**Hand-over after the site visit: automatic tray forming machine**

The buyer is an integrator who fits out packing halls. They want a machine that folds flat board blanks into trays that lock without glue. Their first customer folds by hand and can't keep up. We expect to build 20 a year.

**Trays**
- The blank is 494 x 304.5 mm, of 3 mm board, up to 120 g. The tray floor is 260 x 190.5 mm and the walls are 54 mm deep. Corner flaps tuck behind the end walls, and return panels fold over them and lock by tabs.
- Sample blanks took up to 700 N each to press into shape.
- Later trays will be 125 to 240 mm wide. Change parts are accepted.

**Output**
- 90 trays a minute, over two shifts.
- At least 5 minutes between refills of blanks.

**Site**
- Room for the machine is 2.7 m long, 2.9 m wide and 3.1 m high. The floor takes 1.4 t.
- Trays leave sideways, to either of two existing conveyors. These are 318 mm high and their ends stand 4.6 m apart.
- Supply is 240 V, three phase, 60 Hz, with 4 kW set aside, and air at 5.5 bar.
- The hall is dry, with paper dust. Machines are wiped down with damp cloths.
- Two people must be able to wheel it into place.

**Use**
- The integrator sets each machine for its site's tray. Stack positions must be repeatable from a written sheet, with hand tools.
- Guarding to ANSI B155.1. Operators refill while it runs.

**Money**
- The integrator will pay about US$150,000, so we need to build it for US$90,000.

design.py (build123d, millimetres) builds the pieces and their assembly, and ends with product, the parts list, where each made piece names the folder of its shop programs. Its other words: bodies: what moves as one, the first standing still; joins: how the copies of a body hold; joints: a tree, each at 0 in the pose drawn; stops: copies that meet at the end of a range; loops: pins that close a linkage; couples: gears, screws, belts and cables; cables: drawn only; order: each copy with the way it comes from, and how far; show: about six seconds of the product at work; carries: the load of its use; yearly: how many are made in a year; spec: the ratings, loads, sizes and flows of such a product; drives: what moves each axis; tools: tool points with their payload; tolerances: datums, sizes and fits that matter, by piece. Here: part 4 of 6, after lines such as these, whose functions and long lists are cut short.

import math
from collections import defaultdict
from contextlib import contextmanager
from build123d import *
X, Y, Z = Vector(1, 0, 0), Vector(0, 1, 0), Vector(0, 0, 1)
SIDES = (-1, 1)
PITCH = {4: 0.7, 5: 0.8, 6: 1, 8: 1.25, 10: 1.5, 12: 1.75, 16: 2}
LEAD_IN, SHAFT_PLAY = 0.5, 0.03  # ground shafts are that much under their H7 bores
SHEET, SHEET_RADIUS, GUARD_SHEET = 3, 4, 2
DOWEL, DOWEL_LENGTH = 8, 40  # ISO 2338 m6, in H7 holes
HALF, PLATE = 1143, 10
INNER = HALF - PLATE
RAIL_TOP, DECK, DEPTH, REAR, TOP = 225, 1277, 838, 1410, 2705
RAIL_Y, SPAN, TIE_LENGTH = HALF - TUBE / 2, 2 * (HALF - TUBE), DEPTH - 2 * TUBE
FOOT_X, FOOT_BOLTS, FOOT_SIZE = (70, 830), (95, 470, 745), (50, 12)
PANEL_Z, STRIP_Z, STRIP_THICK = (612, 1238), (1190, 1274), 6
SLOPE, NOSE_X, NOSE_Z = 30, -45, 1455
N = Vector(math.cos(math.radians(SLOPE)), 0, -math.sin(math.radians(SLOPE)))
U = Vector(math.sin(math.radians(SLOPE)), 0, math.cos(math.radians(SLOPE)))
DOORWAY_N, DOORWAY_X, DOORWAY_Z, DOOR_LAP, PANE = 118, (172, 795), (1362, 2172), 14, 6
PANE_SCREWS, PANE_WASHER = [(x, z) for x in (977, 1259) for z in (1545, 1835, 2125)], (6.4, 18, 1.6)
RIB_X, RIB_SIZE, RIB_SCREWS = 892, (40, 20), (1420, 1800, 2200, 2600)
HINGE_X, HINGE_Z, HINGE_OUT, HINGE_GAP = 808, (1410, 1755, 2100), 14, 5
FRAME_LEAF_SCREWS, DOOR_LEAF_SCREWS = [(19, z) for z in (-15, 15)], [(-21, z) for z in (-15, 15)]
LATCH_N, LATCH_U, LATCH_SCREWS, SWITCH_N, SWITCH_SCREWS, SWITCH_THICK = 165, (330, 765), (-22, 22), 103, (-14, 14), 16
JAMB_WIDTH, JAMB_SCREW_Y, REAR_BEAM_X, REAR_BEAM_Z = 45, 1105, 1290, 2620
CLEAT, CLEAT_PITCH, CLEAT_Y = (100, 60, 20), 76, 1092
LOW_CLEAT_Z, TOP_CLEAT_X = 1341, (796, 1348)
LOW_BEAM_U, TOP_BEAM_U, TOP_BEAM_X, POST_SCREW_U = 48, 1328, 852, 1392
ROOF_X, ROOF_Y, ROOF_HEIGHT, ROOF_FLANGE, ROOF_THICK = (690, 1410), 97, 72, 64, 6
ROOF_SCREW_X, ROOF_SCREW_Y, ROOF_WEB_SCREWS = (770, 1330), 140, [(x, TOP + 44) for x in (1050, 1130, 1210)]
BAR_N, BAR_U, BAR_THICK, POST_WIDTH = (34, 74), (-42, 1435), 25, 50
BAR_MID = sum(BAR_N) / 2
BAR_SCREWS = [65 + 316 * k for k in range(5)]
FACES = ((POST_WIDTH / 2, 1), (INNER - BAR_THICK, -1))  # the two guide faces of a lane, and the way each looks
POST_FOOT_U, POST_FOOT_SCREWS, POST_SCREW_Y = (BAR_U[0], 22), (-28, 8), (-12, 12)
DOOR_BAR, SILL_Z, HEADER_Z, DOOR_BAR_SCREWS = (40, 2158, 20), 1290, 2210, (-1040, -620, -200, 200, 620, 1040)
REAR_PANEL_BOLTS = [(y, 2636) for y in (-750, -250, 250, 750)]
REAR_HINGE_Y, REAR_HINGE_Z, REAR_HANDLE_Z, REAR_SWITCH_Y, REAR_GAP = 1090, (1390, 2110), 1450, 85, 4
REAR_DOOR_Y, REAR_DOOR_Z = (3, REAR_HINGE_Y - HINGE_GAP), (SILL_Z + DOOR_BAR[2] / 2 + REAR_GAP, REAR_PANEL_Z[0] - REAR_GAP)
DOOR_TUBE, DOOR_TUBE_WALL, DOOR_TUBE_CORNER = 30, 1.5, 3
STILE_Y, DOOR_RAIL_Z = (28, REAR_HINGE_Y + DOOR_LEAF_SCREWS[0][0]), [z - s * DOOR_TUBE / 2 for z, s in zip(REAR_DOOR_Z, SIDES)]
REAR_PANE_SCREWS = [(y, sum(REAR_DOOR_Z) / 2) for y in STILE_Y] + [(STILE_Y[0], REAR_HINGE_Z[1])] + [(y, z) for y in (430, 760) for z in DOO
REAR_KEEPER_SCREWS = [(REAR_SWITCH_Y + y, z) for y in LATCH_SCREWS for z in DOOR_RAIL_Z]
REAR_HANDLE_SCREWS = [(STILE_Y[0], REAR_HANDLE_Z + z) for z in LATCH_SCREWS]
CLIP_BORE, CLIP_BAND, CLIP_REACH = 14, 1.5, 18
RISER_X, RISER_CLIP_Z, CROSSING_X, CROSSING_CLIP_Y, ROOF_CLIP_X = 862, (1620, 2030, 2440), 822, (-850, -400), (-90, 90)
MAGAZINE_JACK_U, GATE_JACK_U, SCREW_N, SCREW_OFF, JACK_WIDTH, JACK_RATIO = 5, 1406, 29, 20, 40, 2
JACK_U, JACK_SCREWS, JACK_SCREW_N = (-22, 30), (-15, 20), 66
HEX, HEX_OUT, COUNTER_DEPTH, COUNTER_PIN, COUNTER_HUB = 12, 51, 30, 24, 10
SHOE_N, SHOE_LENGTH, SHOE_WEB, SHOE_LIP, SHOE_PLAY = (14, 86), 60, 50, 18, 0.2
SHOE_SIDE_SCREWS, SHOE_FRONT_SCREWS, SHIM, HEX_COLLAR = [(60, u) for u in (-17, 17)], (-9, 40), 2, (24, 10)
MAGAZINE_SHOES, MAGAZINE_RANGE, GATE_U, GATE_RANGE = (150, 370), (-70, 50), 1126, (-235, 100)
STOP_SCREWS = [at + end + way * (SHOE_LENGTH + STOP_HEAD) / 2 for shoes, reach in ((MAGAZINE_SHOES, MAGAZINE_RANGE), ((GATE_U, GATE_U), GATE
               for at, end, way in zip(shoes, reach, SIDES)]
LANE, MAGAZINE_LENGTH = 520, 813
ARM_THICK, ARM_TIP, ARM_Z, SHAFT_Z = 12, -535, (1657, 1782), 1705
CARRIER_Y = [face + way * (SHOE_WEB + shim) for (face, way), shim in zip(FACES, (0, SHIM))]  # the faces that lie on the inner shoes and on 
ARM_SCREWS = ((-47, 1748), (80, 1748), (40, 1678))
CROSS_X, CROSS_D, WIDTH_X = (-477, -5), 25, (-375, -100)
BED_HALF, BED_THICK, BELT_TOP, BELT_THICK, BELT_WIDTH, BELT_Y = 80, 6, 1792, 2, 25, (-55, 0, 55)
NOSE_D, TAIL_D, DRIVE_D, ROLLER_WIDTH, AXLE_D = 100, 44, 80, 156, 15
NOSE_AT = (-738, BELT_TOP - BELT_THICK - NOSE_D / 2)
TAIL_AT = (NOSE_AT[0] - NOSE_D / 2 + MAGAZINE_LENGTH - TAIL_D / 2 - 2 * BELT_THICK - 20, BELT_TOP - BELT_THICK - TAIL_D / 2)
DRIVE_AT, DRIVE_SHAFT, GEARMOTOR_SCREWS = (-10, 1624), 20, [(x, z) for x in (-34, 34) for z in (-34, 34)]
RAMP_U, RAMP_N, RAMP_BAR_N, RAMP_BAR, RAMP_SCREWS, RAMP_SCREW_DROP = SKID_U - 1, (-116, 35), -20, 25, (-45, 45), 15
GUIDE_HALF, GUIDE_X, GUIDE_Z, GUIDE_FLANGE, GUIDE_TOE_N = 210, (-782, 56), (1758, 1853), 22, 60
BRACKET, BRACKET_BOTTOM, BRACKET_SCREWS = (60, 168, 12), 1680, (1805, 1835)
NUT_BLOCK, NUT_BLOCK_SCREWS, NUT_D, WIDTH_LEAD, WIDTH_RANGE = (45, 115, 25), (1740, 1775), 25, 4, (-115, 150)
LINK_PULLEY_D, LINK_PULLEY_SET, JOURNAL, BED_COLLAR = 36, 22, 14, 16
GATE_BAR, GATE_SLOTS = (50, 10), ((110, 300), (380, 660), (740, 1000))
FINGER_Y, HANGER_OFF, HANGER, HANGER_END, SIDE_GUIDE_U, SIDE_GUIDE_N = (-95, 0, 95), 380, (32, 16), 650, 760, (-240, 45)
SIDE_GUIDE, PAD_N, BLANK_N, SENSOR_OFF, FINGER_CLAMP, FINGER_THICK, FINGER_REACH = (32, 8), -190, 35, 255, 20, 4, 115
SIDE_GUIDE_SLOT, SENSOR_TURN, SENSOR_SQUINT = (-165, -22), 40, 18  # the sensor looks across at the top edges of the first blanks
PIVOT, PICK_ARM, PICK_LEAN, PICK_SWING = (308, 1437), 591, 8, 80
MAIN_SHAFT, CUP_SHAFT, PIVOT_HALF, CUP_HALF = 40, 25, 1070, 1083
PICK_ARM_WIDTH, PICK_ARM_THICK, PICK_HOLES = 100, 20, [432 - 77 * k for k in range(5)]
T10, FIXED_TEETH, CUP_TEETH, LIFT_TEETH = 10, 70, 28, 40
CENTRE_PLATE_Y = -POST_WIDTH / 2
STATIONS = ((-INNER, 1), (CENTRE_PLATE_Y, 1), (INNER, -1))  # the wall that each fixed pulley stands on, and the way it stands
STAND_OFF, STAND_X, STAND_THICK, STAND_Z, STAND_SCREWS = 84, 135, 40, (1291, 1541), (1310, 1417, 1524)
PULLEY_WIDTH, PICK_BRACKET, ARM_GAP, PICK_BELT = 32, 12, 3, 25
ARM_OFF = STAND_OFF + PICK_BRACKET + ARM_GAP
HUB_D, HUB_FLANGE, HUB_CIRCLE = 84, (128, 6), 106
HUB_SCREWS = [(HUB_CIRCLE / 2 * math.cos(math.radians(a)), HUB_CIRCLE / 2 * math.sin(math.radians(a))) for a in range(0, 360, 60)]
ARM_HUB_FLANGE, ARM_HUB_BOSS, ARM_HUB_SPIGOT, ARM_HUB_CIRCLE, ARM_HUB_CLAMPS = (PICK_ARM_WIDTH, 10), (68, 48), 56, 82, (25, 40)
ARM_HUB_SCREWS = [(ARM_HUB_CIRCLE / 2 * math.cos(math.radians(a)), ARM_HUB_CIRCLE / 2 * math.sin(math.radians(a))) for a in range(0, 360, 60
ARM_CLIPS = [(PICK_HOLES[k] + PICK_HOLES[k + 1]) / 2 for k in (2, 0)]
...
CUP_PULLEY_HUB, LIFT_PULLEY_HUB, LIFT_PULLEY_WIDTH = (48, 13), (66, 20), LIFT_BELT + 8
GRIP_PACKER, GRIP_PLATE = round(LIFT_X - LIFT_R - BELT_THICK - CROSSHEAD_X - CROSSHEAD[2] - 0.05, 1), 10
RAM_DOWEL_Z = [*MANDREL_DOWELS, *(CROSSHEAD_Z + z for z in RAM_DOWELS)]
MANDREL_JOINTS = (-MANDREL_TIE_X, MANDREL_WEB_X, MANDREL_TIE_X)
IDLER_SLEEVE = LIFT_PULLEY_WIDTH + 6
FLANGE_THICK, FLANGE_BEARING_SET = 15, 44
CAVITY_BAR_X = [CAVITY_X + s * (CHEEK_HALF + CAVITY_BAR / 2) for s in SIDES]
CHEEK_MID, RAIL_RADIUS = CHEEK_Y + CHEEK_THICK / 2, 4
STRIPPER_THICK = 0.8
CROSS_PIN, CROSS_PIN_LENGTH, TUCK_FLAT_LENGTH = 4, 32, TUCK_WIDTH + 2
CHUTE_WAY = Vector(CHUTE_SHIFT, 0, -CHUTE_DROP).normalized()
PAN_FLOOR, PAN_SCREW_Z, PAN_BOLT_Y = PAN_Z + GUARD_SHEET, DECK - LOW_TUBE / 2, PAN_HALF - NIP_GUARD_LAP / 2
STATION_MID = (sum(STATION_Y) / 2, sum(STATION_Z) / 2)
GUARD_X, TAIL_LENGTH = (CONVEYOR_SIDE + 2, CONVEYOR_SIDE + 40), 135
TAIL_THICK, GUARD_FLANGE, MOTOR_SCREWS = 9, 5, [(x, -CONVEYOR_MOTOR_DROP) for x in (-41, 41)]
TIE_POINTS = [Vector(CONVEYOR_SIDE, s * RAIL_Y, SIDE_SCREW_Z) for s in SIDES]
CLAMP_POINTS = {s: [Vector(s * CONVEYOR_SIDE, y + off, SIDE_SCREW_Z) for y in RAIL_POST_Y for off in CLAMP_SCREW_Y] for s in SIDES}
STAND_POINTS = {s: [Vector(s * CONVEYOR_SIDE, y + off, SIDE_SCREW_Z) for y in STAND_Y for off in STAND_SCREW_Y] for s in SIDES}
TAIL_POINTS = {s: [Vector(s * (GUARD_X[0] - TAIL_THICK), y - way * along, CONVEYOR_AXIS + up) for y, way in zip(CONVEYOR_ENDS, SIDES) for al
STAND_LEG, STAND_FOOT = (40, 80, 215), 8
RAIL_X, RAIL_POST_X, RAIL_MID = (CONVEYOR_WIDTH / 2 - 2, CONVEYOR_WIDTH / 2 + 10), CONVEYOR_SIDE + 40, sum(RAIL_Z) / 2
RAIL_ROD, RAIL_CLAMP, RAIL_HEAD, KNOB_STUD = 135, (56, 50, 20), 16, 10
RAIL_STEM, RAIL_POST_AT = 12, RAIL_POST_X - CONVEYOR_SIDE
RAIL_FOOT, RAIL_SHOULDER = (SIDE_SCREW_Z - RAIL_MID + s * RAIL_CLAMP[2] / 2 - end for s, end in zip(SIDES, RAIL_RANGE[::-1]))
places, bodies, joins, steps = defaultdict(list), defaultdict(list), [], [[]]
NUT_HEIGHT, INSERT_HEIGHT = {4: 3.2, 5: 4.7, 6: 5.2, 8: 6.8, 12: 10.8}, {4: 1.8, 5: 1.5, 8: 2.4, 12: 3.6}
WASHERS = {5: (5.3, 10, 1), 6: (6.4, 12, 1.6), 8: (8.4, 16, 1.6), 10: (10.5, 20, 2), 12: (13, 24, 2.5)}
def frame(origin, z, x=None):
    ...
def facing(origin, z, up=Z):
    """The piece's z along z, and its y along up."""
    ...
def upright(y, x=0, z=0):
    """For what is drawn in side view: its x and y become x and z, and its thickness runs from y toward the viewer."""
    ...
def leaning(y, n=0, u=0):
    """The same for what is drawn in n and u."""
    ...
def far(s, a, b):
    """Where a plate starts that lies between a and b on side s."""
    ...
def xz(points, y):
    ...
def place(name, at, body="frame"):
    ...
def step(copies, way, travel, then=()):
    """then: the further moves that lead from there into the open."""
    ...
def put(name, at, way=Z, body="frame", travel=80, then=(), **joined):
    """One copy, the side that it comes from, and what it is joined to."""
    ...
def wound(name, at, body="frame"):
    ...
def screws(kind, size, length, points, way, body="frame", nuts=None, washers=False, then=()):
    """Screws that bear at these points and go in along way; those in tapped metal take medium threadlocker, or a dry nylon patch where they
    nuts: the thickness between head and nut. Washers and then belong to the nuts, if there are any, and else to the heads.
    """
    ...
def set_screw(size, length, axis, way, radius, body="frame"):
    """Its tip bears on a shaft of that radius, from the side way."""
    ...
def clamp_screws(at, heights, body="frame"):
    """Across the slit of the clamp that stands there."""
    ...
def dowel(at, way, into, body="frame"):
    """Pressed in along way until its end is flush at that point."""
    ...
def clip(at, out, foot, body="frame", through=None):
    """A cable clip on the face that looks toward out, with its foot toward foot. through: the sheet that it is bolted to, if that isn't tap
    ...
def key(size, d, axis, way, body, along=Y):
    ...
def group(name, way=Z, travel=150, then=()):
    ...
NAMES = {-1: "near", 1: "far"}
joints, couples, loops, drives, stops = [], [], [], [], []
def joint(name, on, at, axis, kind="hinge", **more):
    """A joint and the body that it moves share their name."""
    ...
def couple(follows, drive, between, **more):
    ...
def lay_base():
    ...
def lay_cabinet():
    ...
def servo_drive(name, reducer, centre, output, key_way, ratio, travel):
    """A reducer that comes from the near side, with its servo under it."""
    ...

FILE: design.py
def lay_pick():
    pivot = lambda y: Vector(PIVOT[0], y, PIVOT[1])
    cups = lambda y: CUP_AXIS + Y * y
    fixed, arms = {}, {}

    def station(k):
        """The fixed pulley on its bracket, with the stand block behind it."""
        wall, way = STATIONS[k]
        face = wall + way * STAND_OFF
        with group(f"fixed pulley {k + 1}", Y * (1 if k else -1), 1200 if k == 1 else 120):
            put("Pulley bracket", upright(max(face, face + way * PICK_BRACKET)))
            fixed[k] = put("Fixed pulley", frame(pivot(face), Y * -way, X), Y * -way)
            with group(f"bearing hub {k + 1}", Y * -way):
                hub = put("Bearing hub", frame(pivot(face), Y * -way, X))
                if k != 1:  # the reducer carries the middle of the shaft
                    rings = [place("Pivot bearing outer", frame(pivot(face), Y * -way)), place("Pivot bearing inner", frame(pivot(face), Y * -way), "pick")]
                    step(rings, Y * way, 30)
                    joins.extend([[rings[0], hub, "press"], [rings[1], shaft, "glue"]])  # retaining compound
            screws("Button", 8, 50, [pivot(face - way * (PULLEY_WIDTH + HUB_FLANGE[1])) + Vector(x, 0, z) for x, z in HUB_SCREWS], Y * way)
            put("Stand block", upright(max(wall, face), STAND_X), Y * -way)
            screws("Button", 10, 30, [(STAND_X, face + way * PICK_BRACKET, z) for z in STAND_SCREWS], Y * -way)

    def arm(k, side):
        wall, way = STATIONS[k]
        face = wall + way * ARM_OFF
        with group(f"pick arm {k + 1}", Y * side, 1100 if k == 1 else 150):
            arms[k] = put("Pick arm", frame(pivot(face), Y * way, ARM_WAY), body="pick")
            seat = cups(face + way * (PICK_ARM_THICK - CUP_BEARING[3]))
            rings = [place("Cup bearing outer", frame(seat, Y * way), "pick"), place("Cup bearing inner", frame(seat, Y * way, U), "cups")]
            step(rings, Y * way, 30)
            joins.append([rings[0], arms[k], "press"])
            back, across = pivot(face + way * PICK_ARM_THICK), (Y * way).cross(ARM_WAY)
            hub = frame(back, Y * way, ARM_WAY)
            put("Arm hub", hub, Y * way, "pick", 30, clamp=[shaft])
            screws("Cap", 8, 25, [back + ARM_WAY * x + across * y + Y * way * ARM_HUB_FLANGE[1] for x, y in ARM_HUB_SCREWS], Y * -way, "pick")
            for r in ARM_CLIPS * (k != 1):  # for the vacuum tubes
                clip(back + ARM_WAY * r, Y * way, across, "pick")
        clamp_screws(hub, ARM_HUB_CLAMPS, "pick")
        return seat + Y * way * CUP_BEARING_SET

    def small_pulley(k, side):
        way = STATIONS[k][1]
        key(CUP_KEY, CUP_SHAFT, cups(PICK_BELT_Y[k]), N, "cups")
        pulley = put("Cup pulley", frame(cups(PICK_BELT_Y[k]), Y * way, N), Y * side, "cups", 1200 if k == 1 else 80)
        set_screw(6, 10, cups(PICK_BELT_Y[k] + way * (PULLEY_WIDTH + CUP_PULLEY_HUB[1]) / 2), -N, CUP_SHAFT / 2, "cups")
        belt = wound("Pick belt", frame(pivot(PICK_BELT_Y[k]), -Y, ARM_WAY), "pick")
        couple("cups", "pick", [pulley, fixed[k]], belt=belt, crossed=True)  # the belt is open, but seen from the arm the fixed pulley turns backward

    motor = servo_drive("pick", "Pick reducer", pivot(PICK_REDUCER_Y), "pick", ARM_WAY, PICK_RATIO, 100)
    screws("Cap", 10, 25, [pivot(CENTRE_PLATE_Y) + Vector(x, 0, z) for x, z in REDUCER_SCREWS], -Y)
    with group("pivot shaft", -Y, 1250):
        shaft = put("Pivot shaft", frame(pivot(0), Y, ARM_WAY), body="pick")
        key(REDUCER_KEY, MAIN_SHAFT, pivot(PICK_REDUCER_Y), ARM_WAY, "pick")
    key(BIG_KEY, MAIN_SHAFT, pivot(PICK_KEY_Y[1]), ARM_WAY, "pick")
    station(1)
    screws("Button", 10, 30, [(STAND_X, CENTRE_PLATE_Y - PLATE, z) for z in STAND_SCREWS], Y)
    ring = arm(1, 1)
    put("Cup shaft", frame(cups(0), Y, N), Y, "cups", 1250)
    set_screw(6, 6, ring, U, CUP_SHAFT / 2, "cups")
    small_pulley(1, -1)
    for y in sorted(CLAMP_Y, key=abs):
        key(CUP_KEY, CUP_SHAFT, cups(y), N, "cups")
        put("Stem clamp", frame(cups(y), -Y, N), Y * math.copysign(1, y), "cups", CUP_HALF + 30 - abs(y))
        set_screw(6, 12, cups(y), N, key_floor(CUP_SHAFT, CUP_KEY) + CUP_KEY[1], "cups")
        stem = cups(y) - N * (CLAMP_FRONT + STEM / 2)
        put("Cup stem", frame(stem, -Y, N), -N, "cups")
        screws("Cap", 6, 30, [stem + U * u - N * STEM / 2 for u in STEM_SCREWS], N, "cups")
        for down in CUP_DOWN:
            put("Cup", frame(stem - U * down - N * STEM / 2, -N), -N, "cups", 20)
            put("Cup fitting", facing(stem - U * down + N * STEM / 2, N, U), N, "cups", 20)
    for k, s in ((0, -1), (2, 1)):
        key(BIG_KEY, MAIN_SHAFT, pivot(PICK_KEY_Y[k]), ARM_WAY, "pick")
        set_screw(6, 6, arm(k, s), U, CUP_SHAFT / 2, "cups")
        put("Pivot spacer", frame(pivot(STATIONS[k][0] - s * ARM_OFF), Y * s), Y * s, "pick")
        station(k)
        small_pulley(k, s)
    joint("pick", "frame", pivot(0), Y, range=[0, PICK_SWING])
    joint("cups", "pick", cups(0), Y, range=[round(-PICK_SWING * pulley_d(FIXED_TEETH) / pulley_d(CUP_TEETH)), 0])  # by the teeth it is 200; this is by the rims as drawn
    # 1.5 kW servo, 4.8 N m rated and 14 N m peak at 3000 rpm, through 50:1 at 95 %. At 45 cycles a minute: 180 N m rms, 360 peak
    drives.append({"joint": "pick", "by": motor, "rated": 228, "peak": 665, "speed": 360, "brake": True})


def lay_sides():
    for s in SIDES:
        with group(f"{NAMES[s]} side", Y * s, 120):
            plate = put("Side plate", upright(far(s, INNER, HALF)))
            put("Plate foot", frame((0, s * INNER, DECK + FOOT_SIZE[1] / 2), Z * -s, X), Y * -s, weld=[plate])
            put("Cleat", facing((NOSE_X + SHEET, s * INNER, LOW_CLEAT_Z), X, Y * -s), Y * -s, weld=[plate])
            for x in TOP_CLEAT_X:
                put("Cleat", facing((x, s * INNER, TOP - SHEET), -Z, Y * -s), Y * -s, weld=[plate])
            put("Jamb", frame((REAR - PLATE * (s > 0), 0, 0), X * s, Y * s), Y * -s, weld=[plate])
            bearer = put("Bearer", frame((0, s * INNER, DECK + BEARER[1] / 2), Y * -s, X), Y * -s)
            for x in BEARER_DOWELS:
                dowel((x, s * HALF, DECK + BEARER[1] / 2), Y * -s, bearer)
            screws("Button", 8, 30, [(x, s * HALF, DECK + BEARER[1] / 2) for x in BEARER_SCREWS], Y * -s)
            put("Rib", facing((RIB_X, s * HALF, 0), Y * s), Y * s)
            screws("Cap", 8, 20, [(RIB_X, s * INNER, z) for z in RIB_SCREWS], Y * s)
            for z in RISER_CLIP_Z * (s < 0):
                clip((RISER_X, -INNER, z), Y, X)
            for name, at in zip(("Door catch", "Door switch"), LATCH_U):
                put(name, frame(slope(SWITCH_N, at, s * INNER), Y * -s, N), Y * -s)
                screws("Cap", 4, 25, [slope(SWITCH_N, at + u, s * (INNER - SWITCH_THICK)) for u in SWITCH_SCREWS], Y * s)
        screws("Bolt", 10, 25, [(x, s * RAIL_Y, DECK + FOOT_SIZE[1]) for x in FOOT_BOLTS], -Z, washers=True, then=[Y * -s * 100])
        screws("Button", 10, 30, [(STAND_X, s * HALF, z) for z in STAND_SCREWS], Y * -s)


def lay_tucker(name, at, d):
    """One tucker of the cavity at at; d is the way that it looks, +x or -x."""
    side = Z.cross(d)  # the side that its crank is on
    axis = at - d * TUCK_X + Z * TUCK_Z
    swing = math.radians(2 * CRANK_ANGLE)
    flat = Z * math.cos(swing) - d * math.sin(swing)  # the way that the shaft's flat looks while the tucker is open
    lever = d * math.sin(math.radians(CRANK_ANGLE)) - Z * math.cos(math.radians(CRANK_ANGLE))
    barrel, rod = f"{name} cylinder", f"{name} rod"
    shaft = put("Tuck shaft", frame(axis, side, flat), side, name, 300)
    put("Tucker", frame(axis, side, flat), flat, name, 30, [Z * 150])
    screws("Button", 5, 12, [axis + side * y + flat * (TUCK_FLAT + TUCK_THICK) for y in TUCK_SCREWS], -flat, name, then=[d * -80])
    put("Tuck collar", frame(axis - side * CRANK_Y, -side, Z), -side, name, 30)
    set_screw(6, 6, axis - side * (CRANK_Y + CRANK_THICK / 2), Z, TUCK_SHAFT / 2, name)
    crank = put("Crank", frame(axis + side * CRANK_Y, side, lever), side, name, 30)
    pin = side.cross(lever)
    put("Spring pin", frame(axis + side * (CRANK_Y + CRANK_THICK / 2) - pin * CROSS_PIN_LENGTH / 2, pin), pin, name, 40, press=[crank, shaft])
    out = side * (CRANK_Y + CRANK_THICK)
    eye, tail = axis + lever * CRANK + out, at + d * CYLINDER_AT[0] + Z * CYLINDER_AT[1] + out
    put("Eye block", facing(tail, -side), side)
    screws("Cap", 5, 25, [tail + Z * z for z in EYE_BLOCK_SCREWS], -side)
    pair = [place(piece, facing(tail + side * EYE / 2, d.cross(Z)), body) for piece, body in (("Cylinder", barrel), ("Cylinder rod", rod))]
    step(pair, side, 30)
    put("Tail pin", frame(tail + side * EYE, side), side)
    put("Crank pin", frame(eye + side * EYE, side), side, name)
    joint(name, "frame", axis, side)
    joint(barrel, "frame", tail + side * EYE / 2, side)
    joint(rod, barrel, eye + side * EYE / 2, -d, "slide", range=[0, STROKE])
    loops.append({"between": [rod, name], "at": list(eye + side * EYE / 2), "axis": list(side)})
    drives.append({"joint": rod, "by": pair, "rated": 240, "peak": 270, "speed": 400})  # 25 mm bore at 5.5 bar


def lay_cavities():
    for x in CAVITY_BAR_X:
        put("Cavity bar", facing((x, 0, 0), X), travel=200, then=[X * (CAVITY_X - x), Z * 1300])
        screws("Cap", 8, 40, [(x, s * (INNER - off), DECK) for s in SIDES for off in CAVITY_BAR_SCREWS], Z)
    put("Centre bridge", Location((ROD_X, 0, HOLDER_Z[0])))
    for x, k in zip(CAVITY_BAR_X, SIDES):
        screws("Cap", 8, 35, [(x + k * CAVITY_BAR / 2, y, HOLDER_Z[0]) for y in BRIDGE_SCREWS], X * -k)
    for s in SIDES:
        at = Vector(CAVITY_X, s * LANE, 0)
        with group(f"{NAMES[s]} cavity", Z, 800):
            for k in SIDES:
                out, face = Y * k, at + Y * k * CHEEK_Y
                with group(f"{NAMES[s]} cavity, {NAMES[k]} cheek", out):
                    cheek = put("Cheek", frame(face + out * CHEEK_THICK, -out, X * k))
                    for x in (-TUCK_X, TUCK_X):
                        put("Tuck bush", frame(face + out * CHEEK_THICK + Vector(x, 0, TUCK_Z), out), out, press=[cheek])
                    for x in WEAR_X:
                        put("Wear strip", facing(face + X * x, -out), -out)
                    screws("Sunk", 5, 16, [face - out * WEAR_STRIP[2] + Vector(x, 0, z) for x in WEAR_X for z in WEAR_SCREWS], out)
                    put("Stripper", frame(face, (-out).cross(Z), -out), -out)
                    screws("Button", 5, 12, [face - out * STRIPPER_THICK + Vector(x, 0, z) for x, z in STRIPPER_SCREWS], out)
                if k < 0:
                    for e in SIDES:
                        put("End former", frame(at + Vector(e * FORMER_X, 0, FORMER_Z), Y), Y)
                        put("Chute bar", frame(at + Vector(e * CHUTE_X, 0, CHUTE_Z), -Y, X), Y)
                for kind, x, z in (("Sunk", FORMER_X, FORMER_Z), ("Button", CHUTE_X, CHUTE_Z)):
                    screws(kind, 8, 25, [face + out * CHEEK_THICK + Vector(e * x, 0, z) for e in SIDES], -out)
                put("Forming rail", frame(at + out * CAVITY_HALF + Z * RAIL_SEAT, Z, X * k))
                screws("Sunk", 6, 25, [at + out * CHEEK_MID + Vector(x, 0, RAIL_SEAT + FORMING_RAIL[2]) for x in RAIL_SCREWS], -Z)
                for e in SIDES:
                    put("Plough", frame(at + out * CAVITY_HALF + Vector(e * PLOUGH_X, 0, CHEEK_TOP), Z, X * k))
                screws("Sunk", 6, 40, [at + out * CHEEK_MID + Vector(e * PLOUGH_X + x, 0, CAVITY_TOP) for e in SIDES for x in PLOUGH_SCREWS], -Z)
            for end, d in (("front", X), ("rear", -X)):
                lay_tucker(f"{NAMES[s]} {end} tucker", at, d)
        for x, e in zip(CAVITY_BAR_X, SIDES):
            outside = x + e * CAVITY_BAR / 2
            screws("Cap", 6, 35, [(outside, at.Y + k * CHEEK_MID, z) for k in SIDES for z in CHEEK_SCREWS], X * -e, washers=True)
            put("Blank stop", frame((outside, at.Y, 0), Y * -e, X * e))
            screws("Button", 6, 16, [(outside + e * SHEET, at.Y + y, z) for y, z in BLANK_STOP_SCREWS], X * -e)
        for k in SIDES:
            put("Blank guide", facing(at + Y * k * BLANK_GUIDE_OFF + Z * CAVITY_BAR_Z[1], X * k))
            screws("Button", 6, 16, [(x, at.Y + k * BLANK_GUIDE_SCREW, CAVITY_BAR_Z[1] + SHEET) for x in CAVITY_BAR_X], -Z, washers=True)


def lay_plunger():
    shaft = lambda y: Vector(LIFT_X, y, LIFT_Z[1])
    rod_at = lambda y, z: Vector(ROD_X, y, z)
    foot, blocks = HOLDER_Z[0] - HOLDER_THICK / 2, {}
    for s in SIDES:
        y = s * ROD_Y
        with group(f"{NAMES[s]} guide rod", Y * -s, 150):
            rod = put("Guide rod", Location(rod_at(y, foot)))
            blocks[s] = put("Pillow block", Location(rod_at(y, CROSSHEAD_Z)), body="plunger", travel=600)
            for k, reach in zip(SIDES, PLUNGE):
                end = CROSSHEAD_Z + reach + k * BLOCK_LENGTH / 2
                buffer = put("Buffer", frame(rod_at(y, end), Z * k), Z * k, travel=500)
                ring = frame(rod_at(y, end + k * BUFFER), Z * k, X * -s * k)
                put("Rod collar", ring, Z * k, travel=500, glue=[buffer], clamp=[rod])
                clamp_screws(ring, [COLLAR / 2])
                if s < 0:
                    stops.append({"joint": "plunger", "at": reach, "between": [blocks[s], buffer]})
            for k, z in zip(SIDES, HOLDER_Z):
                put("Rod holder", frame(rod_at(y, z), Z, X * s), Z * k)
                set_screw(8, 16, rod_at(y, z), Y * -s, ROD_D / 2)
        screws("Button", 8, 25, [(ROD_X + x, s * HALF, z) for x in HOLDER_SCREWS for z in HOLDER_Z], Y * -s)
    put("Guide rod", Location(rod_at(0, foot)))
    set_screw(8, 16, rod_at(0, HOLDER_Z[0]), -Y, ROD_D / 2)
    put("Pillow block", Location(rod_at(0, CROSSHEAD_Z)), body="plunger", travel=600)
    back = CROSSHEAD_X + CROSSHEAD[2]
    put("Crosshead", facing((CROSSHEAD_X, 0, CROSSHEAD_Z), X), X, "plunger", 60, [Z * 600])
    screws("Cap", 8, 35, [(back, rod + y, CROSSHEAD_Z + z) for rod in (-ROD_Y, 0, ROD_Y) for y, z in BLOCK_SCREWS], -X, "plunger", washers=True)
    for s in SIDES:
        at, front = Vector(CAVITY_X, s * LANE, MANDREL_Z), CROSSHEAD_X - RAM[1]
        with group(f"{NAMES[s]} ram", -X):
            ram = put("Ram", frame((CROSSHEAD_X - RAM[1] / 2, at.Y, RAM_BOTTOM), Z, Y), body="plunger")
            for z in RAM_DOWEL_Z:
                dowel((front, at.Y, z), X, ram, "plunger")
        screws("Cap", 8, 45, [(front, at.Y + y, CROSSHEAD_Z + z) for y, z in RAM_SCREWS], X, "plunger")
        with group(f"{NAMES[s]} mandrel", X, 20, [Z * -170]):
            put("Mandrel web", facing(at + X * (CROSSHEAD_X - CAVITY_X), X), body="plunger")
            for k, name in zip(SIDES, ("Left mandrel side", "Right mandrel side")):
                put(name, upright(at.Y + k * MANDREL[1] / 2, at.X, at.Z), Y * k, "plunger")
            for x in MANDREL_JOINTS[::2]:
                put("Mandrel tie", facing(at + X * (x - MANDREL_TIE / 2), X), body="plunger", travel=150)
            for k in SIDES:
                screws("Sunk", 6, 25, [at + Vector(x, k * MANDREL[1] / 2, z) for x in MANDREL_JOINTS for z in MANDREL_ROWS], Y * -k, "plunger")
            put("Mandrel sole", Location(at), -Z, "plunger")
            screws("Sunk", 4, 12, [at + Vector(e * MANDREL_TIE_X, y, 0) for e in SIDES for y in SOLE_SCREWS], Z, "plunger")
        screws("Cap", 8, 45, [(front, at.Y + y, z) for y, z in MANDREL_SCREWS], X, "plunger")
    pulleys = {}
    with group("lift shaft", Z, HOLDER_THICK + 2, [X * -20, Z * 700]):
        put("Lift shaft", frame(shaft(0), Y, X), body="lift shaft")
        key(BIG_KEY, MAIN_SHAFT, shaft(0), X, "lift shaft")
        motor = servo_drive("lift", "Lift reducer", shaft(0), "lift shaft", X, LIFT_RATIO, 1400)
        for s in SIDES:
            put("Reducer hanger", upright(far(s, REDUCER_WIDTH / 2, ROOF_Y)), Y * s, travel=1100)
            screws("Cap", 10, 30, [shaft(s * ROOF_Y) + Vector(x, 0, z) for x, z in REDUCER_SCREWS], Y * -s)
        put("Centre holder", Location(rod_at(0, HOLDER_Z[1])), -X)
        for s in SIDES:
            screws("Cap", 8, 25, [(ROD_X + x, s * ROOF_Y, HOLDER_Z[1]) for x in HOLDER_SCREWS], Y * -s)
            key(BIG_KEY, MAIN_SHAFT, shaft(s * LIFT_Y), X, "lift shaft")
            pulleys[s] = put("Lift pulley", frame(shaft(s * LIFT_Y), Y * -s, X), Y * s, "lift shaft", 160)
            set_screw(8, 12, shaft(s * (LIFT_Y - (LIFT_PULLEY_WIDTH + LIFT_PULLEY_HUB[1]) / 2)), -X, MAIN_SHAFT / 2, "lift shaft")
            step([place(name, facing(shaft(s * INNER), Y * -s), body) for name, body in (("Flange bearing", "frame"), ("Flange bearing inner", "lift shaft"))], Y * s, 70)
            set_screw(8, 8, shaft(s * (INNER - FLANGE_BEARING_SET)), Z, MAIN_SHAFT / 2, "lift shaft")
    set_screw(8, 16, rod_at(0, HOLDER_Z[1]), -X, ROD_D / 2)
    for s in SIDES:
        screws("Bolt", 12, 45, [shaft(s * HALF) + X * x for x in FLANGE_BOLTS], Y * -s, nuts=PLATE + FLANGE_THICK, washers=True, then=[Z * -150, Y * -s * 200])
        idler, low = f"{NAMES[s]} idler", Vector(LIFT_X, s * LIFT_Y, LIFT_Z[0])
        put("Idler block", facing((LIFT_X, s * INNER, LIFT_Z[0]), Y * -s), travel=120, then=[Y * -s * 200])
        screws("Button", 10, 30, [(LIFT_X + x, s * HALF, LIFT_Z[0]) for x in IDLER_BOLTS], Y * -s)
        pair = [place("Idler", frame(low, Y, X), idler), place("Idler sleeve", frame(low, Y))]
        step(pair, Y * -s, 80)
        screws("Cap", 16, 90, [low - Y * s * IDLER_SLEEVE / 2], Y * s)
        screws("Cap", 8, 60, [(LIFT_X + x, s * (INNER - BEARER[0] / 2), DECK) for x in IDLER_PULLS], Z)
        packer = put("Belt packer", facing((back, low.Y, CROSSHEAD_Z), X, Z * s), X, "plunger", 30, [Y * -s * 200])
        belt = wound("Lift belt", upright(low.Y, LIFT_X))
        put("Belt grip", facing((back + GRIP_PACKER, low.Y, CROSSHEAD_Z), X), X, "plunger", 30, [Y * -s * 200])
        screws("Cap", 8, 55, [(back + GRIP_PACKER + GRIP_PLATE, low.Y + y, CROSSHEAD_Z + z) for y, z in GRIP_SCREWS], -X, "plunger", then=[Y * -s * 200])
        joint(idler, "frame", low, Y)
        couple(idler, "lift shaft", [pair[0], pulleys[s]], belt=belt)
        if s < 0:
            couple("lift shaft", "plunger", [pulleys[s], packer], belt=belt, ratio=360 / (LIFT_TEETH * T10))
    joint("plunger", "frame", rod_at(0, CROSSHEAD_Z), Z, "slide", range=list(PLUNGE))
    joint("lift shaft", "frame", shaft(0), Y)
    # 2 kW servo, 6.4 N m rated and 19 N m peak at 3000 rpm, through 12:1 at 95 % onto pulleys of 400 mm a turn. At 45 cycles a minute: 1050 N rms, 2060 peak
    drives.append({"joint": "plunger", "by": motor, "rated": 1145, "peak": 3400, "speed": 1665, "brake": True})

def lay_magazine(s):
    lane, body = s * LANE, f"{NAMES[s]} magazine"
    at = lambda point, y=0: Vector(point[0], lane + y, point[1])
    wall, rollers = BED_HALF + BED_THICK, {}
    with group(f"{body} bed"):
        feed, inward = f"{NAMES[s]} feed", Y * -s
        outer = put("Bed plate", upright(lane + far(s, BED_HALF, wall)), body=body)
        put("Drive bush", frame(at(DRIVE_AT, s * BED_HALF), inward), inward, body, press=[outer])
        put("Belt deck", Location((0, lane, BED_DECK_TOP)), inward, body)
        put("Ramp bar", leaning(lane, RAMP_BAR_N, RAMP_U - SHEET), inward, body)
        put("Drive shaft", frame(at(DRIVE_AT), inward, X), inward, feed)
        key(DRIVE_KEY, DRIVE_SHAFT, at(DRIVE_AT) + inward * DRIVE_KEYS[0], X, feed)
        rollers["drive"] = put("Drive roller", frame(at(DRIVE_AT), inward, X), inward, feed, 260)
        set_screw(8, 20, at(DRIVE_AT) + inward * DRIVE_SET, -X, DRIVE_SHAFT / 2, feed)
        for name, centre in (("nose", NOSE_AT), ("tail", TAIL_AT)):
            roll = f"{NAMES[s]} {name} roller"
            with group(roll, inward):
                drum = rollers[name] = put(f"{name.capitalize()} roller", frame(at(centre), Y), body=roll)
                inner = []
                for k in SIDES:
                    seat = frame(at(centre, k * ROLLER_WIDTH / 2), Y * -k)
                    rings = [place("Bearing 6002 outer", seat, roll), place("Bearing 6002 inner", seat, body)]
                    step(rings, Y * k, 20)
                    joins.append([rings[0], drum, "press"])
                    inner.append(rings[1])
                put("Roller axle", frame(at(centre), Y), Y, body, 180, glue=inner)  # retaining compound; the two bearings then shut each other in
            joint(roll, body, at(centre), Y)
        put("Bed plate", upright(lane + far(-s, BED_HALF, wall)), inward, body)
        for k in SIDES:
            screws("Button", 8, 20, [at(centre, k * wall) for centre in (NOSE_AT, TAIL_AT)], Y * -k, body)
            screws("Button", 6, 20, [at(point, k * wall) for point in BED_SCREWS], Y * -k, body)
        put("Ramp", leaning(lane), U, body)
        screws("Sunk", 4, 12, [slope(RAMP_BAR_N, RAMP_U, lane + y) for y in RAMP_SCREWS], -U, body)
        key(DRIVE_KEY, DRIVE_SHAFT, at(DRIVE_AT) + inward * DRIVE_KEYS[1], X, feed)
        motor = [place(name, frame(at(DRIVE_AT, -s * wall), inward, X), own) for name, own in (("Belt gearmotor", body), ("Belt gearmotor output", feed))]
        step(motor, inward, 80)
        screws("Cap", 6, 70, [at(DRIVE_AT, -s * (wall + GEARMOTOR_WIDTH)) + Vector(x, 0, z) for x, z in GEARMOTOR_SCREWS], -inward, body)
        belts = [wound("Magazine belt", upright(lane + y), body) for y in BELT_Y]
    joint(feed, body, at(DRIVE_AT), Y)
    for name in ("nose", "tail"):
        couple(f"{NAMES[s]} {name} roller", feed, [rollers[name], rollers["drive"]], belt=belts[1])
    drives.append({"joint": feed, "by": motor, "rated": 7, "peak": 14, "speed": 180})  # 40 W through 100:1 at 55 %; a full magazine asks 4 N m

    width, rear = f"{NAMES[s]} width", f"{NAMES[s]} rear width screw"
    guides = {k: f"{NAMES[s]} magazine, {NAMES[k]} guide" for k in SIDES}
    for x in CROSS_X:
        put("Cross shaft", frame((x, s * sum(CARRIER_Y) / 2, SHAFT_Z), Y), Y * s, body, 700)
        for k in SIDES:
            put("Bed collar", frame(at((x, SHAFT_Z), k * wall), Y * k, Z), Y * k, body, 520)
            set_screw(8, 8, at((x, SHAFT_Z), k * (wall + BED_COLLAR / 2)), Z, CROSS_D / 2, body)
    lead, nuts = {}, {}
    for x, name, own in zip(WIDTH_X, ("Front width screw", "Rear width screw"), (width, rear)):
        lead[x] = put(name, frame((x, 0, SHAFT_Z), Y * s, X), Y * s, own, 700)
        joint(own, body, (x, lane, SHAFT_Z), Y * s)
    for k, name in zip(SIDES, ("Right guide", "Left guide")):
        out, back = Y * k, GUIDE_HALF + SHEET + BRACKET[2]
        with group(guides[k], out, 420):
            put(name, upright(lane + k * GUIDE_HALF), body=guides[k])
            for x in WIDTH_X:
                put("Guide bracket", facing(at((x, 0), k * (GUIDE_HALF + SHEET)), out), out, guides[k])
                screws("Sunk", 4, 12, [at((x, z), k * GUIDE_HALF) for z in BRACKET_SCREWS], out, guides[k])
                put("Nut block", facing(at((x, 0), k * back), out), out, guides[k])
                screws("Button", 6, 35, [at((x, z), k * (back + NUT_BLOCK[2])) for z in NUT_BLOCK_SCREWS], -out, guides[k])
                nuts[k, x] = put("Width nut", frame(at((x, SHAFT_Z), k * back), out), out, guides[k])
                set_screw(6, 10, at((x, SHAFT_Z), k * (back + NUT_BLOCK[2] / 2)), -Z, NUT_D / 2, guides[k])
        joint(guides[k], body, at((WIDTH_X[0], SHAFT_Z), k * back), out, "slide")
        couple(guides[k], width, [nuts[k, WIDTH_X[0]], lead[WIDTH_X[0]]], ratio=WIDTH_LEAD / 360, unit=True)
    next(j for j in joints if j["name"] == width)["range"] = [round(end * 360 / WIDTH_LEAD) for end in WIDTH_RANGE]
    links = []
    for x, own in zip(WIDTH_X, (width, rear)):
        links.append(put("Link pulley", frame((x, s * LINK_Y, SHAFT_Z), Y * s, Z), Y * -s, own))
        set_screw(5, 6, (x, s * (LINK_Y + LINK_PULLEY_SET), SHAFT_Z), Z, 8, own)
    couple(rear, width, links[::-1], belt=wound("Link belt", upright(s * (LINK_Y + 7), 0, SHAFT_Z), body))
    for y, (_, way) in zip(CARRIER_Y, FACES):
        out = Y * (-s * way)
        put("Carrier", upright(far(s, y, y + way * ARM_THICK)), out, body)
        with group(f"{body} arm {way}", out):
            arm = put("Magazine arm", upright(far(s, y, y - way * ARM_THICK)), body=body)
            for x in WIDTH_X:
                put("Width bush", frame((x, s * y, SHAFT_Z), -out), -out, body, press=[arm])
        face = y - way * ARM_THICK
        put("Root plate", upright(far(s, face, face - way * SHEET)), out, body)
        screws("Button", 8, 25, xz(ARM_SCREWS, s * (face - way * SHEET)), -out, body)
        screws("Button", 10, 30, [(x, s * (face - way * under), SHAFT_Z) for x, under in zip(CROSS_X, (0, SHEET))], -out, body)
    lay_counter(Vector(WIDTH_X[0], s * (CARRIER_Y[1] + ARM_THICK), SHAFT_Z), s, body, width)


def lay_counter(at, s, on, shaft):
    step([place("Counter", facing(at, Y * s), on), place("Counter hub", facing(at, Y * s), shaft)], Y * s, 90)
    set_screw(5, 8, at + Y * s * (COUNTER_DEPTH + COUNTER_HUB / 2), Z, HEX / 2, shaft)


def lay_adjustment(s, name, at_u, way, shoes, reach):
    """Two jacks on one hexagon shaft, and the shoes of what they carry. way: where their screws point, up or down the slope."""
    body, shaft = f"{NAMES[s]} {name}", f"{NAMES[s]} {name} height"
    for k, (face, looks) in enumerate(FACES):
        out, screw_body = Y * (s * looks), f"{body} screw {k + 1}"
        axis = slope(BAR_MID, at_u, s * face) + out * JACK_WIDTH / 2
        with group(f"{body} jack {k + 1}", out, 90):
            unit = [place("Jack", frame(axis, Y * -way, N)), place("Jack worm", facing(axis, Y), shaft),
                    place(f"{name.capitalize()} screw", frame(axis - N * SCREW_OFFSET, U * way), screw_body)]
            step(unit, Z, 80)
            nut = put("Shoe", frame(slope(0, shoes[0], s * face), out, N), U * way, body, 330)
        screws("Cap", 6, 55, [slope(JACK_SCREW_N, at_u + way * u, s * face) + out * JACK_WIDTH for u in JACK_SCREWS], -out)
        for u in shoes[1:]:
            put("Shoe", frame(slope(0, u, s * face), out, N), out, body)
        joint(screw_body, "frame", axis - N * SCREW_OFFSET, U * way)
        couple(screw_body, shaft, [unit[2], unit[1]], ratio=-way / JACK_RATIO, unit=True)
        couple(body, screw_body, [nut, unit[2]], ratio=-way * PITCH[16] / 360)
    joint(shaft, "frame", slope(BAR_MID, at_u, s * LANE), Y, range=[round(end * 360 * JACK_RATIO / PITCH[16]) for end in reach])
    joint(body, "frame", slope(BAR_MID, shoes[0], s * LANE), U, "slide")
    behind = slope(BAR_MID, at_u, s * (FACES[1][0] - JACK_WIDTH - 0.1))
    put("Hexagon collar", facing(behind, Y * -s), Y * -s, shaft)
    put("Adjusting shaft", facing(slope(BAR_MID, at_u, s * (FACES[0][0] + 1)), Y * s), Y * s, shaft, 1200)
    lay_counter(slope(BAR_MID, at_u, s * HALF), s, "frame", shaft)
    set_screw(5, 6, behind - Y * s * HEX_COLLAR[1] / 2, Z, HEX / 2, shaft)


def lay_gate(s):
    lane, body = s * LANE, f"{NAMES[s]} gate"
    with group(f"{body} bar", -N, 150):
        put("Gate bar", frame(slope(SHOE_N[0] if s < 0 else GATE_FRONT, GATE_U), N * s, Y * s), body=body)
        for y in FINGER_Y:
            put("Gate finger", leaning(lane + y, 0, GATE_U), -N, body)
            put("Finger clamp", facing(slope(GATE_FRONT - FINGER_THICK, GATE_U, lane + y), -N, U), -N, body)
        screws("Cap", 8, 45, [slope(GATE_FRONT - FINGER_THICK - FINGER_CLAMP, GATE_U, lane + y) for y in FINGER_Y], N, body, FINGER_CLAMP + FINGER_THICK + GATE_BAR[1], washers=True)
        put("Stack sensor", frame(slope(GATE_FRONT, GATE_U, lane + SENSOR_OFF), -Y, N) * Rot(X=-SENSOR_TURN), -N, body)
        screws("Button", 8, 25, [slope(GATE_FRONT - SHEET, GATE_U, lane + SENSOR_OFF)], N, body, SHEET + GATE_BAR[1], washers=True)
        for k in SIDES:
            out, bar = Y * k, lane + k * HANGER_OFF
            put("Hanger bar", leaning(bar, HANGER_N), N, body)
            screws("Cap", 8, 25, [slope(GATE_FRONT, GATE_U, bar)], N, body, washers=True)
            put("Guide standoff", frame(slope(HANGER_N, SIDE_GUIDE_U, bar - k * (HANGER[0] + STANDOFF_LENGTH) / 2), Y), -out, body)
            screws("Cap", 8, 45, [slope(HANGER_N, SIDE_GUIDE_U, bar + k * HANGER[0] / 2)], -out, body)
            face = lane + k * GUIDE_HALF
            put("Side guide", frame(slope(0, SIDE_GUIDE_U, face), out, N), -out, body)
            screws("Sunk", 8, 20, [slope(HANGER_N, SIDE_GUIDE_U, face)], out, body)
        face = lane + GUIDE_HALF
        put("Guide pad", leaning(face + SIDE_GUIDE[1] + PLATE, PAD_N, SIDE_GUIDE_U), Y, body)
        screws("Sunk", 8, 30, [slope(PAD_N, SIDE_GUIDE_U, face)], Y, body, SIDE_GUIDE[1] + PLATE, washers=True)
    screws("Cap", 6, 25, [slope(GATE_FRONT, GATE_U, s * y) for y in GATE_SCREWS], N, body, washers=True)


def lay_front():
    put("Centre post", leaning(0), -N)
    screws("Cap", 8, 60, [slope(BAR_N[0], u) for u in POST_FOOT_SCREWS], N)
    for s in SIDES:
        put("Slope bar", leaning(far(s, INNER - BAR_THICK, INNER)), -N)
        screws("Button", 8, 30, [slope(BAR_MID, u, s * HALF) for u in BAR_SCREWS], Y * -s)
    for s in SIDES:
        lay_adjustment(s, "magazine", MAGAZINE_JACK_U, 1, MAGAZINE_SHOES, MAGAZINE_RANGE)
        lay_adjustment(s, "gate", GATE_JACK_U, -1, (GATE_U,), GATE_RANGE)
        for face, looks in FACES:
            screws("Cap", 8, 12, [slope(BAR_MID, u, s * face) for u in STOP_SCREWS], Y * (-s * looks), then=[Y * s * looks * 80])
        for u in MAGAZINE_SHOES:
            put("Shoe shim", frame(slope(0, u, s * CARRIER_Y[1]), Y * s, N), Y * -s, f"{NAMES[s]} magazine")
        with group(f"{NAMES[s]} magazine", -N, 250):
            lay_magazine(s)
        for y, (_, looks) in zip(CARRIER_Y, FACES):
            screws("Cap", 8, 35, [slope(n, at + u, s * (y + looks * ARM_THICK)) for n, u in SHOE_SIDE_SCREWS for at in MAGAZINE_SHOES], Y * (-s * looks), f"{NAMES[s]} magazine")
        lay_gate(s)


def lay_beams():
    put("Lower beam", upright(0), -X)
    screws("Button", 8, 20, [(NOSE_X, s * CLEAT_Y, LOW_CLEAT_Z + k * CLEAT_PITCH / 2) for s in SIDES for k in SIDES], X)
    put("Post packer", frame(slope(SHEET, POST_SCREW_U), N, U), -N)
    with group("top beam"):
        put("Top beam", upright(0))
        for y in CROSSING_CLIP_Y:
            clip((CROSSING_X, y, TOP - SHEET), -Z, -X, through=SHEET)
    put("Rear beam", upright(0))
    screws("Button", 8, 20, [(x + k * CLEAT_PITCH / 2, s * CLEAT_Y, TOP) for x in TOP_CLEAT_X for s in SIDES for k in SIDES], -Z)
    screws("Button", 6, 50, [slope(0, POST_SCREW_U, y) for y in POST_SCREW_Y], N)
    for s in SIDES:
        put("Roof angle", facing((sum(ROOF_X) / 2, s * ROOF_Y, TOP), X * s))
        for x, k in zip(ROOF_SCREW_X, SIDES):
            screws("Button", 8, 20, [(x, s * ROOF_SCREW_Y, TOP + ROOF_THICK)], -Z, nuts=ROOF_THICK + SHEET, then=[Vector(k * -150, s * 150, 0)])
        screws("Button", 8, 16, xz(ROOF_WEB_SCREWS, s * (ROOF_Y + ROOF_THICK)), Y * -s)
    for x in ROOF_CLIP_X:
        clip((sum(ROOF_X) / 2 + x, -ROOF_SCREW_Y - CLIP_REACH, TOP), -Z, Y)


def lay_door_bar(z, magnet, toward):
    """The sill or the header, on the sheet that carries it. toward: the way to the doors."""
    put("Door bar", Location((REAR, 0, z)), -X)
    screws("Button", 5, 12, [(REAR + GUARD_SHEET, y, z) for y in DOOR_BAR_SCREWS], -X)
    for s in SIDES:
        put(magnet, frame((REAR - DOOR_BAR[0], s * REAR_SWITCH_Y, z), -X, toward), -X)
        screws("Cap", 4, 25, [(REAR - DOOR_BAR[0] - SWITCH_THICK, s * REAR_SWITCH_Y + y, z) for y in SWITCH_SCREWS], X)


def lay_floor_guard():
    with group("floor pan", -Z, 140, [X * 700]):
        pan = put("Floor pan", upright(0))
        for s in SIDES:
            put("Grommet", frame((DEPTH, s * GROMMET_Y, GROMMET_Z), X), -X, travel=20, snap=[pan])
            with group(f"{NAMES[s]} chute", -Z):  # stitch welded
                sides = [put("Right chute side", upright(s * LANE - CHUTE[1] / 2, CAVITY_X, PAN_Z))]
                walls = [put("Drop guide", frame((CAVITY_X + e * CHUTE[0] / 2, s * LANE, PAN_Z), CHUTE_WAY.cross(Y) * e, CHUTE_WAY), Y, weld=sides) for e in SIDES]
                put("Left chute side", upright(s * LANE + CHUTE[1] / 2, CAVITY_X, PAN_Z), Y, weld=walls)
            screws("Button", 5, 12, [(CAVITY_X + x, s * LANE + y, PAN_FLOOR) for x, y in CHUTE_SCREWS], -Z, nuts=CHUTE_SHEET + GUARD_SHEET)  # the cheeks slide over the heads
        lay_door_bar(SILL_Z, "Door switch", Z)
    screws("Button", 5, 12, [(REAR + GUARD_SHEET, s * JAMB_SCREW_Y, SILL_Z) for s in SIDES], -X)
    screws("Button", 5, 12, [(DEPTH + GUARD_SHEET, y, PAN_SCREW_Z) for y in PAN_SCREW_Y], -X)
    out_at_rear = [Z * 220, X * 700]
    for s in SIDES:
        put("Nip guard", facing((PAN_MID, s * INNER, DECK), X * -s), -Z, travel=260)
        screws("Button", 6, 16, [(PAN_MID + x, s * (INNER - BEARER[0] - GUARD_SHEET), DECK + BEARER[1] / 2) for x in NIP_GUARD_SCREWS], Y * s, then=[Y * -s * 200, *out_at_rear])
        screws("Button", 5, 12, [(PAN_MID + x, s * PAN_BOLT_Y, PAN_Z - GUARD_SHEET) for x in NIP_GUARD_SCREWS], Z, nuts=2 * GUARD_SHEET, then=[Z * 95, Y * s * 150, *out_at_rear])


@contextmanager
def hinged(name, axis, toward, out, heights, swing, length, behind=0):
    """A door on its hinges. axis: their line at the floor; toward: from the door to the frame; out: its outward side; behind: the stile under its pane."""
    on = lambda z, x, y: axis + toward * x + out * y + Z * z
    with group(name, out, 80):
        yield
        for z in heights:
            hinge = frame(axis + Z * z, toward.cross(out), toward)
            step([place("Frame leaf", hinge), place("Door leaf", hinge, name)], out, 40)
        screws("Button", 5, length, [on(z + up, x, -1) for z in heights for x, up in DOOR_LEAF_SCREWS], -out, name, HINGE_OUT - 1 + behind, washers=not behind)
    screws("Button", 5, 20, [on(z + up, x, -4) for z in heights for x, up in FRAME_LEAF_SCREWS], -out)
    joint(name, "frame", axis + Z * (heights[0] + heights[-1]) / 2, out.cross(toward), range=[0, swing])


def lay_side_door(s):
    name, out = f"{NAMES[s]} side door", Y * s
    with hinged(name, Vector(HINGE_X, s * (HALF + HINGE_OUT)), X, out, HINGE_Z, SIDE_DOOR_SWING, 22):
        put("Side door", upright(far(s, HALF, HALF + PANE)), out, name)
        for middle in (slope(LATCH_N, u, s * HALF) for u in LATCH_U):
            put("Door handle", frame(middle + out * PANE, out, N), out, name)
            put("Side keeper", frame(middle, -out, N), -out, name)
            screws("Button", 5, 20, [middle + N * k - out * KEEPER_FLOOR for k in LATCH_SCREWS], out, name)


def lay_rear_door(s):
    """A pane on a welded frame. The switch's magnet holds its lower free corner, and a catch the upper one."""
    name, out, middle, inside = f"{NAMES[s]} rear door", Y * s, REAR - DOOR_TUBE / 2, REAR - DOOR_TUBE
    at = lambda points, x: [Vector(x, s * y, z) for y, z in points]
    with hinged(name, Vector(REAR + HINGE_OUT, s * REAR_HINGE_Y), out, X, REAR_HINGE_Z, REAR_DOOR_SWING[s], 50, DOOR_TUBE):
        stile = put("Latch stile", Location((middle, s * STILE_Y[0], REAR_DOOR_Z[0])), body=name)
        rails = [put("Door rail", frame((middle, s * (STILE_Y[0] + DOOR_TUBE / 2), z), out, X), out, name, weld=[stile]) for z in DOOR_RAIL_Z]
        put("Hinge stile", Location((middle, s * STILE_Y[1], REAR_DOOR_Z[0])), out, name, weld=rails)
        put("Rear door", frame((REAR + PANE * (s < 0), 0, 0), X * s, out), X, name)
        step([place("Washer M5", frame(point, X), name) for point in at(REAR_PANE_SCREWS, REAR + PANE)], X, 10)
        screws("Button", 5, 45, at(REAR_PANE_SCREWS, REAR + PANE + WASHERS[5][2]), -X, name, WASHERS[5][2] + PANE + DOOR_TUBE)
        for z in DOOR_RAIL_Z:
            put("Rear keeper", facing((inside, s * REAR_SWITCH_Y, z), -X), -X, name)
        screws("Button", 5, 45, at(REAR_KEEPER_SCREWS, REAR + PANE), -X, name, washers=True)
        put("Door handle", frame((REAR + PANE, s * STILE_Y[0], REAR_HANDLE_Z), X, Z), X, name)
        screws("Button", 5, 45, at(REAR_HANDLE_SCREWS, inside), X, name)


def lay_guards():
    with group("rear panel", X):
        put("Rear panel", facing((REAR, 0, 0), X))
        lay_door_bar(HEADER_Z, "Door catch", -Z)
    screws("Button", 5, 12, [(REAR + GUARD_SHEET, y, z) for y, z in REAR_PANEL_SCREWS], -X)
    screws("Button", 5, 12, [(REAR + GUARD_SHEET, y, z) for y, z in REAR_PANEL_BOLTS], -X, nuts=GUARD_SHEET + SHEET)
    for s in SIDES:
        out = Y * s
        put("Window", upright(far(s, HALF, HALF + PANE)), out)
        step([place("Pane washer", frame(at, out)) for at in xz(PANE_SCREWS, s * (HALF + PANE))], out, 20)
        screws("Button", 6, 16, xz(PANE_SCREWS, s * (HALF + PANE + PANE_WASHER[2])), -out)
        lay_side_door(s)
        lay_rear_door(s)
    on_station = lambda y, z, depth: Vector(REAR + depth, STATION_MID[0] + y, STATION_MID[1] + z)
    lid = STATION_DEPTH + SHEET
    put("Station", facing(on_station(0, 0, 0), X), X)
    put("Station backer", facing((REAR + 2, 0, 0), X), X, travel=40, then=[Y * 80, X * 200])
    screws("Cap", 6, 20, [(REAR + 2 + STATION_BACKER[2], y, z) for y, z in STATION_SCREWS], -X)
    with group("station lid", X, 80):
        put("Station lid", facing(on_station(0, 0, STATION_DEPTH), X))
        put("Screen", facing(on_station(0, SCREEN_Z, lid), X), X)
        screws("Cap", 4, 10, [on_station(y, SCREEN_Z + z, STATION_DEPTH) for y, z in SCREEN_SCREWS], X)
        for y, name in zip(BUTTON_Y, ("Start button", "Stop button", "Reset button", "Emergency stop")):
            put(name, facing(on_station(y, BUTTON_Z, lid), X), X)
            put("Button nut", frame(on_station(y, BUTTON_Z, STATION_DEPTH), -X), -X)
    screws("Button", 5, 16, [on_station(y, z, lid) for y, z in STATION_LID_SCREWS], -X)
    peg = put("Ratchet peg", frame((RATCHET_AT[0], HALF + PEG_LENGTH, RATCHET_AT[1]), Y), Y)
    sag = (HEX - PEG) / math.sqrt(3)  # the peg lies in a corner of the hexagon
    put("Ratchet", facing((RATCHET_AT[0], HALF + RATCHET_GRIP / 2 + 0.5, RATCHET_AT[1] - sag), Y), Z, travel=sag, then=[Y * 80], rests=[peg])


def lay_conveyor():
    near, end = CONVEYOR_ENDS
    axis = lambda y, drop=0: facing((CONVEYOR_X, y, CONVEYOR_AXIS - drop), X)
    middle, rail = Location((CONVEYOR_X, 0, 0)), "guide rail"
    at = lambda points, x=0: [p + X * (CONVEYOR_X + x) for p in points]
    with group("conveyor", Z, 60, [X * 600]):
        unit = {name: place(name, spot, body) for name, spot, body in (
            ("Conveyor frame", middle, "frame"), ("Conveyor belt", axis(0), "frame"), ("Conveyor guard", axis(near), "frame"),
            ("Conveyor drive pulley", axis(near), "conveyor pulley"), ("Conveyor idler", axis(end), "conveyor idler"),
            ("Conveyor gearmotor", axis(near, CONVEYOR_MOTOR_DROP), "frame"), ("Conveyor gearmotor output", axis(near, CONVEYOR_MOTOR_DROP), "conveyor"),
            ("Conveyor drive belt", axis(near) * Location((0, 0, GUARD_X[0] + 12)), "frame"))}
        tails = [place("Tail plate", facing((CONVEYOR_X + s * (GUARD_X[0] - TAIL_THICK / 2), y, CONVEYOR_AXIS), X * -way)) for s in SIDES for y, way in zip(CONVEYOR_ENDS, SIDES)]
        step([*unit.values(), *tails], Z, 80)
        screws("Button", 6, 25, at(TAIL_POINTS[-1], -TAIL_THICK), X)
        screws("Button", 6, 25, at(TAIL_POINTS[1][:2], TAIL_THICK + GUARD_FLANGE) + at(TAIL_POINTS[1][2:], TAIL_THICK), -X)
        screws("Button", 6, 16, at([Vector(GUARD_X[0], near + y, CONVEYOR_AXIS + z) for y, z in MOTOR_SCREWS], GUARD_FLANGE), -X)
        for y in STAND_Y:
            put("Conveyor stand", Location((CONVEYOR_X, y, 0)), -Z)
            for x in (CONVEYOR_X + s * (CONVEYOR_SIDE + STAND_LEG[0] / 2) for s in SIDES):
                put("Stand foot", Location((x, y, 0)), -Z)
                screws("Sunk", 8, 25, [(x, y + off, 0) for off in STAND_SCREW_Y], Z)
        for s in SIDES:
            screws("Button", 6, 20, at(STAND_POINTS[s], s * STRIP_THICK), X * -s)
        posts = [Vector(CONVEYOR_X + RAIL_POST_X, y, RAIL_MID) for y in RAIL_POST_Y]
        for s in SIDES:  # the front brackets stay empty
            clamps = [put("Rail clamp", frame((CONVEYOR_X + s * CONVEYOR_SIDE, y, SIDE_SCREW_Z), Z, X * s), X * s) for y in RAIL_POST_Y]
            screws("Cap", 6, 70, at(CLAMP_POINTS[s], s * RAIL_CLAMP[0]), X * -s)
        stems = [put("Rail post", Location(post), Z, rail, 60) for post in posts]
        heads = [put("Button screw M8x12", frame(post + Z * RAIL_FOOT, -Z), -Z, rail, 16) for post in posts]
        locks = [set_screw(8, 10, (post.X, post.Y, SIDE_SCREW_Z), X, RAIL_STEM / 2) for post in posts]
        with group(rail, -X, 160):
            put("Guide rail", middle, body=rail)
            step([place("Rail rod", frame((CONVEYOR_X + RAIL_X[1], y, RAIL_MID), X), rail) for y in RAIL_POST_Y], X, 40)
        step([place("Star knob", Location(post + Z * RAIL_HEAD), rail) for post in posts], Z, 40)
        step([place("Star knob", frame((CONVEYOR_X + RAIL_X[1] + RAIL_ROD, y, RAIL_MID), X), rail) for y in RAIL_POST_Y], X, 40)
    joint(rail, "frame", (posts[2].X, posts[2].Y, SIDE_SCREW_Z), Z, "slide", range=list(RAIL_RANGE), holds_by=[locks[2], stems[2]])
    stops.extend({"joint": rail, "at": end, "between": [meets[2], clamps[2]]} for end, meets in zip(RAIL_RANGE, (stems, heads)))
    screws("Cap", 6, 20, at(TIE_POINTS, STRIP_THICK), -X)
    joint("conveyor", "frame", (CONVEYOR_X + GUARD_X[0], near, CONVEYOR_AXIS - CONVEYOR_MOTOR_DROP), X)
    for name, y in zip(("conveyor pulley", "conveyor idler"), CONVEYOR_ENDS):
        joint(name, "frame", (CONVEYOR_X, y, CONVEYOR_AXIS), X)
    couple("conveyor pulley", "conveyor", [unit["Conveyor drive pulley"], unit["Conveyor gearmotor output"]], belt=unit["Conveyor drive belt"])
    couple("conveyor idler", "conveyor pulley", [unit["Conveyor idler"], unit["Conveyor drive pulley"]], belt=unit["Conveyor belt"])
    drives.append({"joint": "conveyor", "by": [unit["Conveyor gearmotor"], unit["Conveyor gearmotor output"]], "rated": 7, "peak": 14, "speed": 1750})  # 0.25 kW through 6:1


with group("base"):
    lay_base()
lay_pick()
lay_sides()
lay_cabinet()
lay_cavities()
lay_plunger()
lay_front()
lay_beams()
lay_floor_guard()
lay_guards()
lay_conveyor()


# ================================================================ standard fasteners

def make_fastener(name):
    """A screw, bolt or nut by its name, such as Cap screw M8x20."""
    kind, _, size = name.rpartition(" M")
    d, length = (int(v) for v in (size + "x0").split("x")[:2])
    r, tip = d / 2, min(0.6, 0.12 * d)
    shank = [(0, -length), (r - tip, -length), (r, tip - length)]
    spanner, socket = {4: 7, 5: 8, 6: 10, 8: 13, 10: 16, 12: 18, 16: 24}[d], {4: 3, 5: 4, 6: 5, 8: 6, 10: 8, 12: 10, 16: 14}[d]
    with BuildPart() as fastener:
        if kind == "Washer":
            add(make_ring(*WASHERS[d]))
        elif kind in ("Nut", "Lock nut"):
            add(hexagon(spanner, NUT_HEIGHT[d]))
            if kind == "Lock nut":
                boss(0.9 * spanner, (0, 0, NUT_HEIGHT[d]), INSERT_HEIGHT[d])
            holes(d, [(0, 0)])
        elif kind == "Bolt":
            turned(shank + [(r, 0), (0, 0)])
            add(hexagon(spanner, {8: 5.3, 10: 6.4, 12: 7.5}[d]))
        elif kind == "Cap screw":
            head = {4: 7, 5: 8.5, 6: 10, 8: 13, 10: 16, 12: 18, 16: 24}[d] / 2
            turned(shank + [(r, 0), (head, 0), (head, 0.9 * d), (0.9 * head, d), (0, d)])
            add(hexagon(socket, 0.55 * d, 0.45 * d), mode=CUT)
        elif kind == "Button screw":
            head, high = {4: 7.6, 5: 9.5, 6: 10.5, 8: 14, 10: 17.5}[d] / 2, 0.55 * d
            turned(shank + [(r, 0), (head, 0), (head, 0.15 * high), (0.8 * head, 0.65 * high), (0.5 * head, high), (0, high)])
            add(hexagon(0.6 * d, 0.6 * high, 0.4 * high), mode=CUT)
        elif kind == "Sunk screw":
            turned(shank + [(r, -0.62 * d), (1.12 * d, 0), (0, 0)])
            add(hexagon(0.6 * d, 0.4 * d, -0.4 * d), mode=CUT)
        else:
            turned(shank + [(r, 0), (0, 0)])
            add(hexagon(r, 0.35 * length, -0.35 * length), mode=CUT)
    return fastener.part


def make_spring_pin():  # ISO 8752, drawn closed and just over its hole
    with BuildPart() as pin:
        Cylinder(CROSS_PIN / 2 + 0.04, CROSS_PIN_LENGTH, align=LOW)
        chamfer(pin.edges().filter_by(GeomType.CIRCLE), 0.4)
        holes(2.4, [(0, 0)])
    return pin.part


def make_dowel():
    with BuildPart() as pin:
        Cylinder((DOWEL + 0.012) / 2, DOWEL_LENGTH, align=LOW)
        chamfer(pin.edges().filter_by(GeomType.CIRCLE), LEAD_IN)
    return pin.part


# ================================================================ the product

def copies(name, piece):
    return [at * piece for at in places[name]]
